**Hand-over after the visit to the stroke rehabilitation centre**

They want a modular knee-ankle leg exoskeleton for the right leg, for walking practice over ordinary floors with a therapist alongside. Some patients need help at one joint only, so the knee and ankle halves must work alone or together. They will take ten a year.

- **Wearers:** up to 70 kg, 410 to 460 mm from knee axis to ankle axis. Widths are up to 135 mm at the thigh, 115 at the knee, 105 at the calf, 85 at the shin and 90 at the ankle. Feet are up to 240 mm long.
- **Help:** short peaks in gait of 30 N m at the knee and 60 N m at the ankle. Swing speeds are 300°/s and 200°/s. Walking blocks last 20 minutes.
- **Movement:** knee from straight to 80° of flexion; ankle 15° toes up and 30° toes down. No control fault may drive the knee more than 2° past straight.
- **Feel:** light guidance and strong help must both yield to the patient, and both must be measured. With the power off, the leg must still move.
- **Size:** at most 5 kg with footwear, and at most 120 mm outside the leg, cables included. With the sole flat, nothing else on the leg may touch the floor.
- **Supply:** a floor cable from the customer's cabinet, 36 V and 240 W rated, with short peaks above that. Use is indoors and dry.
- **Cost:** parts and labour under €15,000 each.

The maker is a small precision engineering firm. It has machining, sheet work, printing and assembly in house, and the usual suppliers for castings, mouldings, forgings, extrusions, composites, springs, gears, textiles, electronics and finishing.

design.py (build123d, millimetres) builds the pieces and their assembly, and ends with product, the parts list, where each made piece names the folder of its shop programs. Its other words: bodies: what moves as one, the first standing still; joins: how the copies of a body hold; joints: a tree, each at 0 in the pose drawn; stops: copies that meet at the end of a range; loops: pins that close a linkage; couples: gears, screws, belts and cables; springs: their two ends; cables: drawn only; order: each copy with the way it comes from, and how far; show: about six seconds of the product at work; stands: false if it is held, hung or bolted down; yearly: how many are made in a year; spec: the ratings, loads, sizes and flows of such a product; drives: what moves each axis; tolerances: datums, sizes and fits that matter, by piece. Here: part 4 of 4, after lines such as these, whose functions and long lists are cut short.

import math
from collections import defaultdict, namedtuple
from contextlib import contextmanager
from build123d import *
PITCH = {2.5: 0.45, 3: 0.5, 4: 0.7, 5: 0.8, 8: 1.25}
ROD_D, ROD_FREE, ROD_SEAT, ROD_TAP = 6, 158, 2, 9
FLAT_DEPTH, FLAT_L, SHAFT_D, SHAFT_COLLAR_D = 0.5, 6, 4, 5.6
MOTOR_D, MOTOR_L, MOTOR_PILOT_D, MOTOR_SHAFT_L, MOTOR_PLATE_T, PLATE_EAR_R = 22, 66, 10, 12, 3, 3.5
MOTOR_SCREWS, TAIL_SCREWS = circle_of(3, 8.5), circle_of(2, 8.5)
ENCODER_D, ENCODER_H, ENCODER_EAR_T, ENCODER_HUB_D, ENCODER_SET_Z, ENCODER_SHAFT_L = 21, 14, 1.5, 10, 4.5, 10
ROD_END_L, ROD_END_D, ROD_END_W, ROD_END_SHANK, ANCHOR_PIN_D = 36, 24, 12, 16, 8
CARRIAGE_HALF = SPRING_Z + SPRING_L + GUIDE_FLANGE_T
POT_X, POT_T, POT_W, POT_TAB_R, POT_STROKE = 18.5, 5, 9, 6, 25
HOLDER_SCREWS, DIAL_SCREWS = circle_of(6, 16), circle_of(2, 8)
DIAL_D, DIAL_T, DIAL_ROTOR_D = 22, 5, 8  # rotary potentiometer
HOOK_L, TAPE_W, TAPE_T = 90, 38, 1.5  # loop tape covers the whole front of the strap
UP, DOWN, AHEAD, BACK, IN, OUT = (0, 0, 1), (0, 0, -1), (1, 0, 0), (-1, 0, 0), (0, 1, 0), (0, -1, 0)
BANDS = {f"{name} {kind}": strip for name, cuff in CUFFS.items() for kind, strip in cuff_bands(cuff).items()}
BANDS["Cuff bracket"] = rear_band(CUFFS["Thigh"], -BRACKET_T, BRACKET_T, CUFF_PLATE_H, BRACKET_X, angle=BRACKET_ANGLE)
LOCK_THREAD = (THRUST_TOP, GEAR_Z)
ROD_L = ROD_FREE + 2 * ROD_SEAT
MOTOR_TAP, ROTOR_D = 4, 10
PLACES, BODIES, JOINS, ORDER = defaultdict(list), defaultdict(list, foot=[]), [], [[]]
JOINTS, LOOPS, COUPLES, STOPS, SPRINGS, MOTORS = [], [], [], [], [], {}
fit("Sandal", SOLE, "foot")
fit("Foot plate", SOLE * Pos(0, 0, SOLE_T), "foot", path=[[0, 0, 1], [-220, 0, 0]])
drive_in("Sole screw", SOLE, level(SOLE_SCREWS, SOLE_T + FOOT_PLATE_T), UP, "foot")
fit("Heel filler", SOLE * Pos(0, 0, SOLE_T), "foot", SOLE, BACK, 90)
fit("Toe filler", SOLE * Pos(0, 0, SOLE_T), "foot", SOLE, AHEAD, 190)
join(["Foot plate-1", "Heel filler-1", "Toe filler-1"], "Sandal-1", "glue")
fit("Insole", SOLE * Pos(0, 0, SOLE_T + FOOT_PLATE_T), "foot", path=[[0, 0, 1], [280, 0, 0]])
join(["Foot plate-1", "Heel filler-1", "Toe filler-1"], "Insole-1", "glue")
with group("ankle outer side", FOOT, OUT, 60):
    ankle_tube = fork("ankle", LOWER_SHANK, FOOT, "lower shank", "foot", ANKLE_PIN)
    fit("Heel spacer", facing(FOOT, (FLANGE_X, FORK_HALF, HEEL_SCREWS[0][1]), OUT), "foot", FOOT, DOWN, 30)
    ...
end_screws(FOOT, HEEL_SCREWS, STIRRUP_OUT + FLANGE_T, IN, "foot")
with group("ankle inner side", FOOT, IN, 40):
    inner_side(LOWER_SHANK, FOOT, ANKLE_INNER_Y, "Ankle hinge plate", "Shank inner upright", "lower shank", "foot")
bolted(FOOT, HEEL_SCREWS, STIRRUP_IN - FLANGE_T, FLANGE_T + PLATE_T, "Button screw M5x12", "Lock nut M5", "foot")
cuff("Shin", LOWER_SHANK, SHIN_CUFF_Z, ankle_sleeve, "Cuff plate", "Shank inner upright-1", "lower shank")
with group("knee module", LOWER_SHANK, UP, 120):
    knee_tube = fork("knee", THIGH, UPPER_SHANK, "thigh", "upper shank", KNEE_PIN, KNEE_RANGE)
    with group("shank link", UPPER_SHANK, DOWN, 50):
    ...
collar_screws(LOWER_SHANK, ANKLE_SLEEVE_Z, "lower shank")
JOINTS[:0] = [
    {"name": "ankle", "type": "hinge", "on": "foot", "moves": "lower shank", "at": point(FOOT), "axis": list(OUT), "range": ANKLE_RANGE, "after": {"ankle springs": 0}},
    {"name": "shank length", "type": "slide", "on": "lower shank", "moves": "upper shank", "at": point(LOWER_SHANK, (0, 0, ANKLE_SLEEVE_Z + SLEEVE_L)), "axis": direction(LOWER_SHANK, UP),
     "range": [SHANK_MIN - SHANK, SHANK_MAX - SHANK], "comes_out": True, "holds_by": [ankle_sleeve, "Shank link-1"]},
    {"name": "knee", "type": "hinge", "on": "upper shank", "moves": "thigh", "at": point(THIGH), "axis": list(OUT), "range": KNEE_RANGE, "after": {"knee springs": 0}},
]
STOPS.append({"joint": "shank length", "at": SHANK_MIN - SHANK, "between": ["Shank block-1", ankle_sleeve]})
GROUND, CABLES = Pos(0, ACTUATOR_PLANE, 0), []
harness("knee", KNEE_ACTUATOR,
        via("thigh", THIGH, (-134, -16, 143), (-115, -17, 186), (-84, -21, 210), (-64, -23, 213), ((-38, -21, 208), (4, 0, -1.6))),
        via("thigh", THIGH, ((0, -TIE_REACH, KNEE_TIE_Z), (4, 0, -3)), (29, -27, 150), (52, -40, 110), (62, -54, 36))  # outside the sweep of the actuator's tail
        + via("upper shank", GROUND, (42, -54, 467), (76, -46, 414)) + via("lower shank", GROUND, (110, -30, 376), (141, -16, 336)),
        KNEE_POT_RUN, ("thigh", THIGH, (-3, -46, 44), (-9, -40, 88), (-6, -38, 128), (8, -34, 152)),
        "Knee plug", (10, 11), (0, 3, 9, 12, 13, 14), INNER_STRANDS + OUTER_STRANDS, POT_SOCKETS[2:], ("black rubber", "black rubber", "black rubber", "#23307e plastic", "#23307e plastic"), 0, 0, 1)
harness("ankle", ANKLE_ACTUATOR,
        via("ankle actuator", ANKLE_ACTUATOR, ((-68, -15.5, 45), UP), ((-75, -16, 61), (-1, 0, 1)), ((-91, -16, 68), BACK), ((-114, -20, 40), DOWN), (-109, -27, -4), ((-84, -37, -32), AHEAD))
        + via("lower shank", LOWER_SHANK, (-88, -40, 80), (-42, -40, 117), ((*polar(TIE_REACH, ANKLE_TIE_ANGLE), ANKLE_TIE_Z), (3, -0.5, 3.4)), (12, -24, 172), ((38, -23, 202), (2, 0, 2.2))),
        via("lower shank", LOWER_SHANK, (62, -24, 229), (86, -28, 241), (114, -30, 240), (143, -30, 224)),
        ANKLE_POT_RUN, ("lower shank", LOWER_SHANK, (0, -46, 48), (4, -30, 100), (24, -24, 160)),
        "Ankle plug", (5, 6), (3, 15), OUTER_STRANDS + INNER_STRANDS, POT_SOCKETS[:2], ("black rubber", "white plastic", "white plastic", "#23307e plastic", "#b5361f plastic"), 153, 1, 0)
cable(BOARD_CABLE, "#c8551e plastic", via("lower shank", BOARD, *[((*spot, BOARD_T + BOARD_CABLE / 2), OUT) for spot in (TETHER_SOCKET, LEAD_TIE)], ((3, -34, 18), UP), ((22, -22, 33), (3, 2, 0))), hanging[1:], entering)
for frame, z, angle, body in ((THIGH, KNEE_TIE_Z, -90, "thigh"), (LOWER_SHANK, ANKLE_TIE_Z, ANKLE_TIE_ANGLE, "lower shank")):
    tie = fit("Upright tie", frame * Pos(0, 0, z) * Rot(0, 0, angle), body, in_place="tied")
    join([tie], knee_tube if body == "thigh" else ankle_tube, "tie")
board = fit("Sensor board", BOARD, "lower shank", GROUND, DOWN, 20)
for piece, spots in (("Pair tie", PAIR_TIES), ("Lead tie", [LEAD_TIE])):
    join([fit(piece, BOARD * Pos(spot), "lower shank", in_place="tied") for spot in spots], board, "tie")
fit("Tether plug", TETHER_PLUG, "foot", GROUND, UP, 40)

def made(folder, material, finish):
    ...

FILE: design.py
def bought(name, material, finish, grams, *threads):
    return {"bought": name, "material": material, "finish": finish, "grams": grams, **({"threads": list(threads)} if threads else {})}


def tape(name, half):
    length = BANDS[f"{name} {half} tape"].length
    return bought(f"{half} tape {TAPE_W} wide, cut to {length:.0f}, for the {name.lower()} strap", "fabric", "black fabric", round(length * TAPE_GRAMS, 1))


def thread(d, mouth, way, depth):
    return {"male": False, "d": d, "pitch": PITCH[d], "from": list(mouth), "to": list(Vector(mouth) + Vector(way) * depth)}


TAPE_GRAMS = 0.012  # a mm
MOTOR = "four-pole brushless DC motor 22 x 66, 36 V 120 W, 54 mNm, with Hall sensors"
ENCODER = "incremental hollow-shaft encoder, 1024 lines, 5 V"
BALL_SCREW = "ball screw 8 x 2, 140 of thread, ends machined, with middle-flange nut"
ROD_END = "rod end, aluminium 7075 body, steel ball in a PTFE liner, 8 bore, M8 female, 9 kN"
LINEAR_POT = "linear potentiometer, 25 stroke, 10 kohm"
ROTARY_POT = "hollow-shaft rotary potentiometer 22 x 5, 10 kohm"

SHOW = [(15, 10, 4, 2, 0.7), (5, -22, 0, -4.5, 1.1), (90, -14, 3, -1, 1.3), (60, 26, 0, 0, 1.0), (50, -26, 4.5, -3, 1.2), (0, 0, 0, 0, 1.0)]

product = {
    "name": "Modular knee-ankle-foot exoskeleton",
    "yearly": 10,
    "pieces": {
        "Gear housing": made("gear_housing", "aluminium 6061-T6", "aluminium"),
        "Gear cover": made("gear_cover", "aluminium 6061-T6", "aluminium"),
        "Window lid": made("window_lid", "aluminium 6061-T6", "aluminium"),
        "Bearing cartridge": made("bearing_cartridge", "aluminium 6061-T6", "#1b1c1e anodised"),
        "End plate": made("end_plate", "aluminium 6061-T6", "aluminium"),
        "Carriage end": made("carriage_end", "aluminium 7075-T6", "aluminium"),
        "Nut plate": made("nut_plate", "aluminium 7075-T6", "aluminium"),
        "Carriage side": made("carriage_side", "aluminium 7075-T6", "aluminium"),
        "Spring guide": made("spring_guide", "acetal (POM)", "blue plastic"),
        "Compression spring": made("compression_spring", "spring steel", "steel"),
        "Thrust collar": made("thrust_collar", "stainless steel 303", "stainless steel"),
        "Spur gear": made("spur_gear", "aluminium 7075-T6", "#9a7c40 anodised"),
        "Pinion shaft": made("pinion_shaft", "stainless steel 303", "stainless steel"),
        "Coupler hub": made("coupler_hub", "aluminium 7075-T6", "aluminium"),
        "Coupler sleeve": made("coupler_sleeve", "aluminium 7075-T6", "aluminium"),
        "Spring arbor": made("spring_arbor", "acetal (POM)", "white plastic"),
        "Pilot bush": made("pilot_bush", "acetal (POM)", "white plastic"),
        "Right torsion spring": made("right_torsion_spring", "spring steel", "blackened steel"),
        "Left torsion spring": made("left_torsion_spring", "spring steel", "blackened steel"),
        "Motor standoff": made("motor_standoff", "aluminium 6061-T6", "aluminium"),
        "Motor plate": made("motor_plate", "aluminium 7075-T6", "aluminium"),
        "Coupler guard": made("coupler_guard", "PA6", "black plastic"),
        "Encoder plate": made("encoder_plate", "aluminium 6061-T6", "aluminium"),
        "Encoder post": made("encoder_post", "aluminium 6061-T6", "aluminium"),
        "Output pin": made("output_pin", "stainless steel 303", "stainless steel"),
        "Anchor pin": made("anchor_pin", "stainless steel 303", "stainless steel"),
        "Cheek stud": made("cheek_stud", "stainless steel 303", "stainless steel"),
        "Cross pin": made("cross_pin", "aluminium 7075-T6", "aluminium"),
        "Heel pin": made("heel_pin", "aluminium 7075-T6", "aluminium"),
        "Bearing ring": made("bearing_ring", "aluminium 7075-T6", "aluminium"),
        "Bearing retainer": made("bearing_retainer", "aluminium 6061-T6", "aluminium"),
        "Joint hub": made("joint_hub", "aluminium 6061-T6", "aluminium"),
        "Hub spacer": made("hub_spacer", "aluminium 6061-T6", "aluminium"),
        "Joint cover": made("joint_cover", "aluminium 6061-T6", "#1b1c1e anodised"),
        "Sensor holder": made("sensor_holder", "acetal (POM)", "black plastic"),
        "Sensor spindle": made("sensor_spindle", "aluminium 6061-T6", "aluminium"),
        "Fork block": made("fork_block", "aluminium 6061-T6", "aluminium"),
        "Heel spacer": made("heel_spacer", "aluminium 6061-T6", "#1b1c1e anodised"),
        "Knee outer crank": made("knee_outer_crank", "aluminium 7075-T6", "#1b1c1e anodised"),
        "Knee inner crank": made("knee_inner_crank", "aluminium 7075-T6", "#1b1c1e anodised"),
        "Knee hinge plate": made("knee_hinge_plate", "aluminium 7075-T6", "#1b1c1e anodised"),
        "Ankle outer crank": made("ankle_outer_crank", "aluminium 7075-T6", "#1b1c1e anodised"),
        "Ankle inner crank": made("ankle_inner_crank", "aluminium 7075-T6", "#1b1c1e anodised"),
        "Ankle hinge plate": made("ankle_hinge_plate", "aluminium 7075-T6", "#1b1c1e anodised"),
        "Thigh inner upright": made("thigh_inner_upright", "aluminium 7075-T6", "#1b1c1e anodised"),
        "Shank inner upright": made("shank_inner_upright", "aluminium 7075-T6", "#1b1c1e anodised"),
        "Top sleeve": made("top_sleeve", "aluminium 6061-T6", "aluminium"),
        "Anchor clamp": made("anchor_clamp", "aluminium 6061-T6", "aluminium"),
        "Knee anchor cheek": made("knee_anchor_cheek", "aluminium 7075-T6", "aluminium"),
        "Ankle anchor cheek": made("ankle_anchor_cheek", "aluminium 7075-T6", "#1b1c1e anodised"),
        "Shank block": made("shank_block", "aluminium 6061-T6", "aluminium"),
        "Shank link": made("shank_link", "aluminium 6061-T6", "aluminium"),
        "Cuff plate": made("cuff_plate", "aluminium 7075-T6", "aluminium"),
        "Calf cuff plate": made("calf_cuff_plate", "aluminium 7075-T6", "aluminium"),
        "Thigh strap eye": made("thigh_strap_eye", "aluminium 7075-T6", "#1b1c1e anodised"),
        "Calf strap eye": made("calf_strap_eye", "aluminium 7075-T6", "#1b1c1e anodised"),
        "Shin strap eye": made("shin_strap_eye", "aluminium 7075-T6", "#1b1c1e anodised"),
        "Strap bar": made("strap_bar", "aluminium 6061-T6", "#1b1c1e anodised"),
        "Side pad": made("side_pad", "foam", "black foam"),
        "Pad cover": made("pad_cover", "foam", "black foam"),
        "Cuff bracket": made("cuff_bracket", "aluminium 5052-H32", "grey anodised"),
        "Thigh cuff": made("thigh_cuff", "aluminium 7075-T6", "#1b1c1e anodised"),
        "Calf cuff": made("calf_cuff", "aluminium 7075-T6", "#1b1c1e anodised"),
        "Shin cuff": made("shin_cuff", "aluminium 7075-T6", "#1b1c1e anodised"),
        "Thigh bow": made("thigh_bow", "aluminium 7075-T6", "#1b1c1e anodised"),
        "Calf bow": made("calf_bow", "aluminium 7075-T6", "#1b1c1e anodised"),
        "Shin bow": made("shin_bow", "aluminium 7075-T6", "#1b1c1e anodised"),
        "Thigh filler": made("thigh_filler", "foam", "black foam"),
        "Calf filler": made("calf_filler", "foam", "black foam"),
        "Shin filler": made("shin_filler", "foam", "black foam"),
        "Thigh liner": made("thigh_liner", "foam", "black foam"),
        "Calf liner": made("calf_liner", "foam", "black foam"),
        "Shin liner": made("shin_liner", "foam", "black foam"),
        "Thigh strap": made("thigh_strap", "fabric", "black fabric"),
        "Calf strap": made("calf_strap", "fabric", "black fabric"),
        "Shin strap": made("shin_strap", "fabric", "black fabric"),
        "Foot plate": made("foot_plate", "aluminium 7075-T6", "aluminium"),
        "Heel filler": made("heel_filler", "foam", "black foam"),
        "Toe filler": made("toe_filler", "foam", "black foam"),
        "Insole": made("insole", "foam", "#35558a plastic"),
        "Sensor board": made("sensor_board", "FR4", "red"),
        "Motor stator": bought(MOTOR, "steel", "#8a8070 paint", 135, *[thread(2.5, (*spot, 0), DOWN, MOTOR_TAP + 1) for spot in MOTOR_SCREWS], *[thread(2.5, (*spot, -MOTOR_L), UP, MOTOR_TAP + 1) for spot in TAIL_SCREWS]),
        "Motor rotor": bought(MOTOR, "steel", "steel", 40),
        "Encoder": bought(ENCODER, "aluminium", "aluminium", 14),
        "Encoder hub": bought(ENCODER, "aluminium", "aluminium", 3, thread(3, (ENCODER_HUB_D / 2, 0, ENCODER_SET_Z), BACK, (ENCODER_HUB_D - SHAFT_D) / 2 + FLAT_DEPTH)),
        "Ball screw": bought(BALL_SCREW, "hardened steel", "steel", 57, {"male": True, "d": 6, "pitch": 1, "from": [0, 0, LOCK_THREAD[1]], "to": [0, 0, LOCK_THREAD[0]]}),
        "Ball nut": bought(BALL_SCREW, "hardened steel", "steel", 28),
        "Guide rod": bought("guide shaft 6 x 162, hard-anodised aluminium, both ends tapped M3", "aluminium", "aluminium", 12, thread(3, (0, 0, 0), UP, ROD_TAP), thread(3, (0, 0, ROD_L), DOWN, ROD_TAP)),
        "Guide bush": bought("polymer plain bush 6 x 7 x 3.5", "acetal (POM)", "dark grey plastic", 0.05),
        "Crank bush": bought("self-lubricating polymer flanged bush 8 x 10 x 4, 80 MPa", "PA6-GF30", "dark grey plastic", 0.3),
        "Rod end": bought(ROD_END, "aluminium", "#1b1c1e anodised", 13, thread(8, (0, 0, -ROD_END_L), UP, 16)),
        "Rod end ball": bought(ROD_END, "bearing steel", "steel", 10),
        "Linear potentiometer": bought(LINEAR_POT, "PBT-GF30", "black plastic", 9, thread(2.5, (POT_X, 0, CARRIAGE_HALF), DOWN, 6), thread(2.5, (POT_X, 0, -CARRIAGE_HALF), UP, 6)),
        "Potentiometer slider": bought(LINEAR_POT, "acetal (POM)", "white plastic", 0.4),
        "Rotary potentiometer": bought(ROTARY_POT, "PBT-GF30", "black plastic", 4, *[thread(2.5, (*spot, 0), DOWN, DIAL_T) for spot in DIAL_SCREWS]),
        "Potentiometer rotor": bought(ROTARY_POT, "acetal (POM)", "white plastic", 0.4),
        "Joint bearing outer ring": bought("thin-section ball bearing 6708-2RS, 40 x 50 x 6", "bearing steel", "steel", 14),
        "Joint bearing inner ring": bought("thin-section ball bearing 6708-2RS, 40 x 50 x 6", "bearing steel", "steel", 9),
        "Thrust bearing outer ring": bought("angular contact ball bearing 706A, 6 x 17 x 6, matched for back-to-back pairs", "bearing steel", "steel", 4.5),
        "Thrust bearing inner ring": bought("angular contact ball bearing 706A, 6 x 17 x 6, matched for back-to-back pairs", "bearing steel", "steel", 2),
        "Pinion bearing outer ring": bought("flanged ball bearing F684-2Z, 4 x 9 x 4", "bearing steel", "steel", 0.8),
        "Pinion bearing inner ring": bought("flanged ball bearing F684-2Z, 4 x 9 x 4", "bearing steel", "steel", 0.3),
        "End bearing": {"bought": "BEARING 685"},
        "Ankle upright tube": bought("carbon fibre tube 25 x 22, sold cut to 178 with a 7.1 cross hole", "carbon fibre", "#1c1c1e plastic", 31),
        "Knee upright tube": bought("carbon fibre tube 25 x 22, sold cut to 249 with cross holes of 7.1 and 5.1", "carbon fibre", "#1c1c1e plastic", 43),
        "Stop buffer": bought("urethane buffer ring 12 x 24 x 5, 95 Shore A", "TPU", "black rubber", 2),
        "Knee stop buffer": bought("urethane buffer ring 12 x 24 x 12, 95 Shore A", "TPU", "black rubber", 4.8),
        "Sandal": bought("sport sandal, right, 270 long, with toe, instep and heel straps", "rubber", "#26272a rubber", 210),
        "Thigh hook tape": tape("Thigh", "hook"),
        "Thigh loop tape": tape("Thigh", "loop"),
        "Calf hook tape": tape("Calf", "hook"),
        "Calf loop tape": tape("Calf", "loop"),
        "Shin hook tape": tape("Shin", "hook"),
        "Shin loop tape": tape("Shin", "loop"),
        "Cable clip": bought("nylon P-clip for a bundle of 12", "PA6", "white plastic", 0.8),
        "Lead clip": bought("stainless P-clip for a cable of 2.5, 6 wide", "stainless steel", "stainless steel", 0.4),
        "Cable tie": bought("releasable nylon cable tie 3.5 wide", "PA6", "black plastic", 0.3),
        "Upright tie": bought("releasable nylon cable tie 3.5 wide, 150 long", "PA6", "black plastic", 0.6),
        "Pair tie": bought("nylon cable tie 2.5 wide, round two leads", "PA6", "black plastic", 0.15),
        "Lead tie": bought("nylon cable tie 2.5 wide, round one lead", "PA6", "black plastic", 0.1),
        "Knee plug": bought("keyed 8-way plug and socket, 5.7 pitch, 23 A, for the knee motor", "PA6", "white plastic", 12),
        "Ankle plug": bought("keyed 8-way plug and socket, 5.7 pitch, 23 A, for the ankle motor", "PA6", "#e6dcc0 plastic", 12),
        "Encoder plug": bought("keyed, latching 5-way plug and socket, 2.5 pitch, for an encoder", "PA6", "black plastic", 2),
        "Tether plug": bought("keyed circular plug, 6 power contacts of 23 A and 32 signal contacts", "PA6-GF30", "black plastic", 40),
        "Stop pin": {"bought": "ISO2338 5x10"},
        "Clamp pin": {"bought": "ISO2338 5x28", "finish": "stainless steel"},
        "Lock nut M6": {"bought": "ISO7040 M6"},
        "Lock nut M5": {"bought": "ISO7040 M5", "finish": "stainless steel"},
        "Lock nut M4": {"bought": "ISO10511 M4", "finish": "stainless steel"},
        "Washer M5": {"bought": "ISO7089 M5", "finish": "stainless steel"},
        "Black washer M4": {"bought": "ISO7089 M4", "finish": "blackened steel"},
        "Button screw M2.5x6": {"bought": "ISO7380 M2.5x6 with thread lock", "finish": "stainless steel"},
        "Button screw M2.5x8": {"bought": "ISO7380 M2.5x8 with thread lock", "finish": "stainless steel"},
        "Button screw M3x5": {"bought": "ISO7380 M3x5 with thread lock", "finish": "stainless steel"},
        "Button screw M3x6": {"bought": "ISO7380 M3x6 with thread lock", "finish": "stainless steel"},
        "Button screw M3x8": {"bought": "ISO7380 M3x8 with thread lock", "finish": "stainless steel"},
        "Button screw M3x12": {"bought": "ISO7380 M3x12 with thread lock", "finish": "stainless steel"},
        "Button screw M4x8": {"bought": "ISO7380 M4x8 with thread lock", "finish": "stainless steel"},
        "Black button screw M4x8": {"bought": "ISO7380 M4x8 with thread lock", "finish": "blackened steel"},
        "Button screw M4x12": {"bought": "ISO7380 M4x12 with thread lock", "finish": "stainless steel"},
        "Button screw M4x14": {"bought": "ISO7380 M4x14", "finish": "stainless steel"},
        "Button screw M5x8": {"bought": "ISO7380 M5x8 with thread lock", "finish": "stainless steel"},
        "Button screw M5x12": {"bought": "ISO7380 M5x12", "finish": "stainless steel"},
        "Button screw M8x20": {"bought": "ISO7380 M8x20 with thread lock", "finish": "stainless steel"},
        "Cap screw M3x10": {"bought": "ISO4762 M3x10 with thread lock", "finish": "stainless steel"},
        "Cap screw M3x14": {"bought": "ISO4762 M3x14 with thread lock", "finish": "stainless steel"},
        "Cap screw M4x12": {"bought": "ISO4762 M4x12 with thread lock", "finish": "stainless steel"},
        "Cap screw M5x20": {"bought": "ISO4762 M5x20", "finish": "stainless steel"},
        "Set screw M3x4": {"bought": "ISO4026 M3x4 with thread lock", "finish": "stainless steel"},
        "Set screw M3x6": {"bought": "ISO4026 M3x6 with thread lock", "finish": "stainless steel"},
        "Sunk screw M3x6": {"bought": "ISO10642 M3x6 with thread lock", "finish": "stainless steel"},
        "Sunk screw M3x8": {"bought": "ISO10642 M3x8 with thread lock", "finish": "stainless steel"},
        "Sunk screw M4x16": {"bought": "ISO10642 M4x16 with thread lock", "finish": "stainless steel"},
        "Sole screw": {"bought": "WOOD 4x20", "finish": "stainless steel"},
    },
    "bodies": dict(BODIES),
    "joins": JOINS,
    "joints": JOINTS,
    "stops": STOPS,
    "loops": LOOPS,
    "couples": COUPLES,
    "springs": SPRINGS,
    # 54 mNm lasting through 141:1 and 220:1 at 87% efficiency; the peak is 1,128 N on the crank, limited in time by the drive's thermal model.
    "drives": [{"joint": "knee", "by": MOTORS["knee"], "rated": 6.6, "peak": 51, "speed": 350, "brake": False},
               {"joint": "ankle", "by": MOTORS["ankle"], "rated": 10.3, "peak": 79, "speed": 250, "brake": False}],
    # The cabinet, which is left out, holds the supplies, both servo drives, each with a 42 V clamp for the energy that its joint returns, and a latching stop button that cuts the 36 V.
    # 36 V: two drives, each behind its own slow 4 A fuse; 2.7 A lasting and 21 A for a moment to each motor by its 7 cable (three phases of 1.5 mm2, Hall lines), inline plug and tether plug.
    # 5 V, 0.5 A: Hall sensors; four encoders, each by its 3 cable and inline plug to a quadrature input; the sensor board by the 3.5 cable.
    # The two linear and two rotary potentiometers reach the sensor board by the 2.5 cables; its four outputs go to analogue inputs by the 3.5 cable. There is no brake.
    # A resistor pulls each input of the board down: a sound sensor gives 1 to 4 V, and one that is unplugged or has a broken wire leaves that range within 30 ms, on which the cabinet cuts the drives.
    "cables": CABLES,
    # Where two fitted pins share a pair of pieces, both are clamped in one jig and their through holes reamed in one pass, before they are anodised.
    "tolerances": {"together": [["Ankle outer crank", "Heel spacer"], ["Ankle inner crank", "Heel spacer"], ["Ankle inner crank", "Foot plate"], ["Knee outer crank", "Shank block"],
                                ["Knee inner crank", "Shank block"], ["Knee anchor cheek", "Anchor clamp"], ["Ankle anchor cheek", "Top sleeve"]]},
    "order": ORDER[0],
    "show": [{"move": dict(zip(("knee", "ankle", "knee springs", "ankle springs"), pose)), "seconds": seconds} for *pose, seconds in SHOW],
    "stands": False,  # the wearer's leg holds it upright
    "spec": {"grams": 4340, "volts": 36, "watts": 240, "loads": [{"joint": "knee", "newton_metres": 30}, {"joint": "ankle", "newton_metres": 60}]},
}
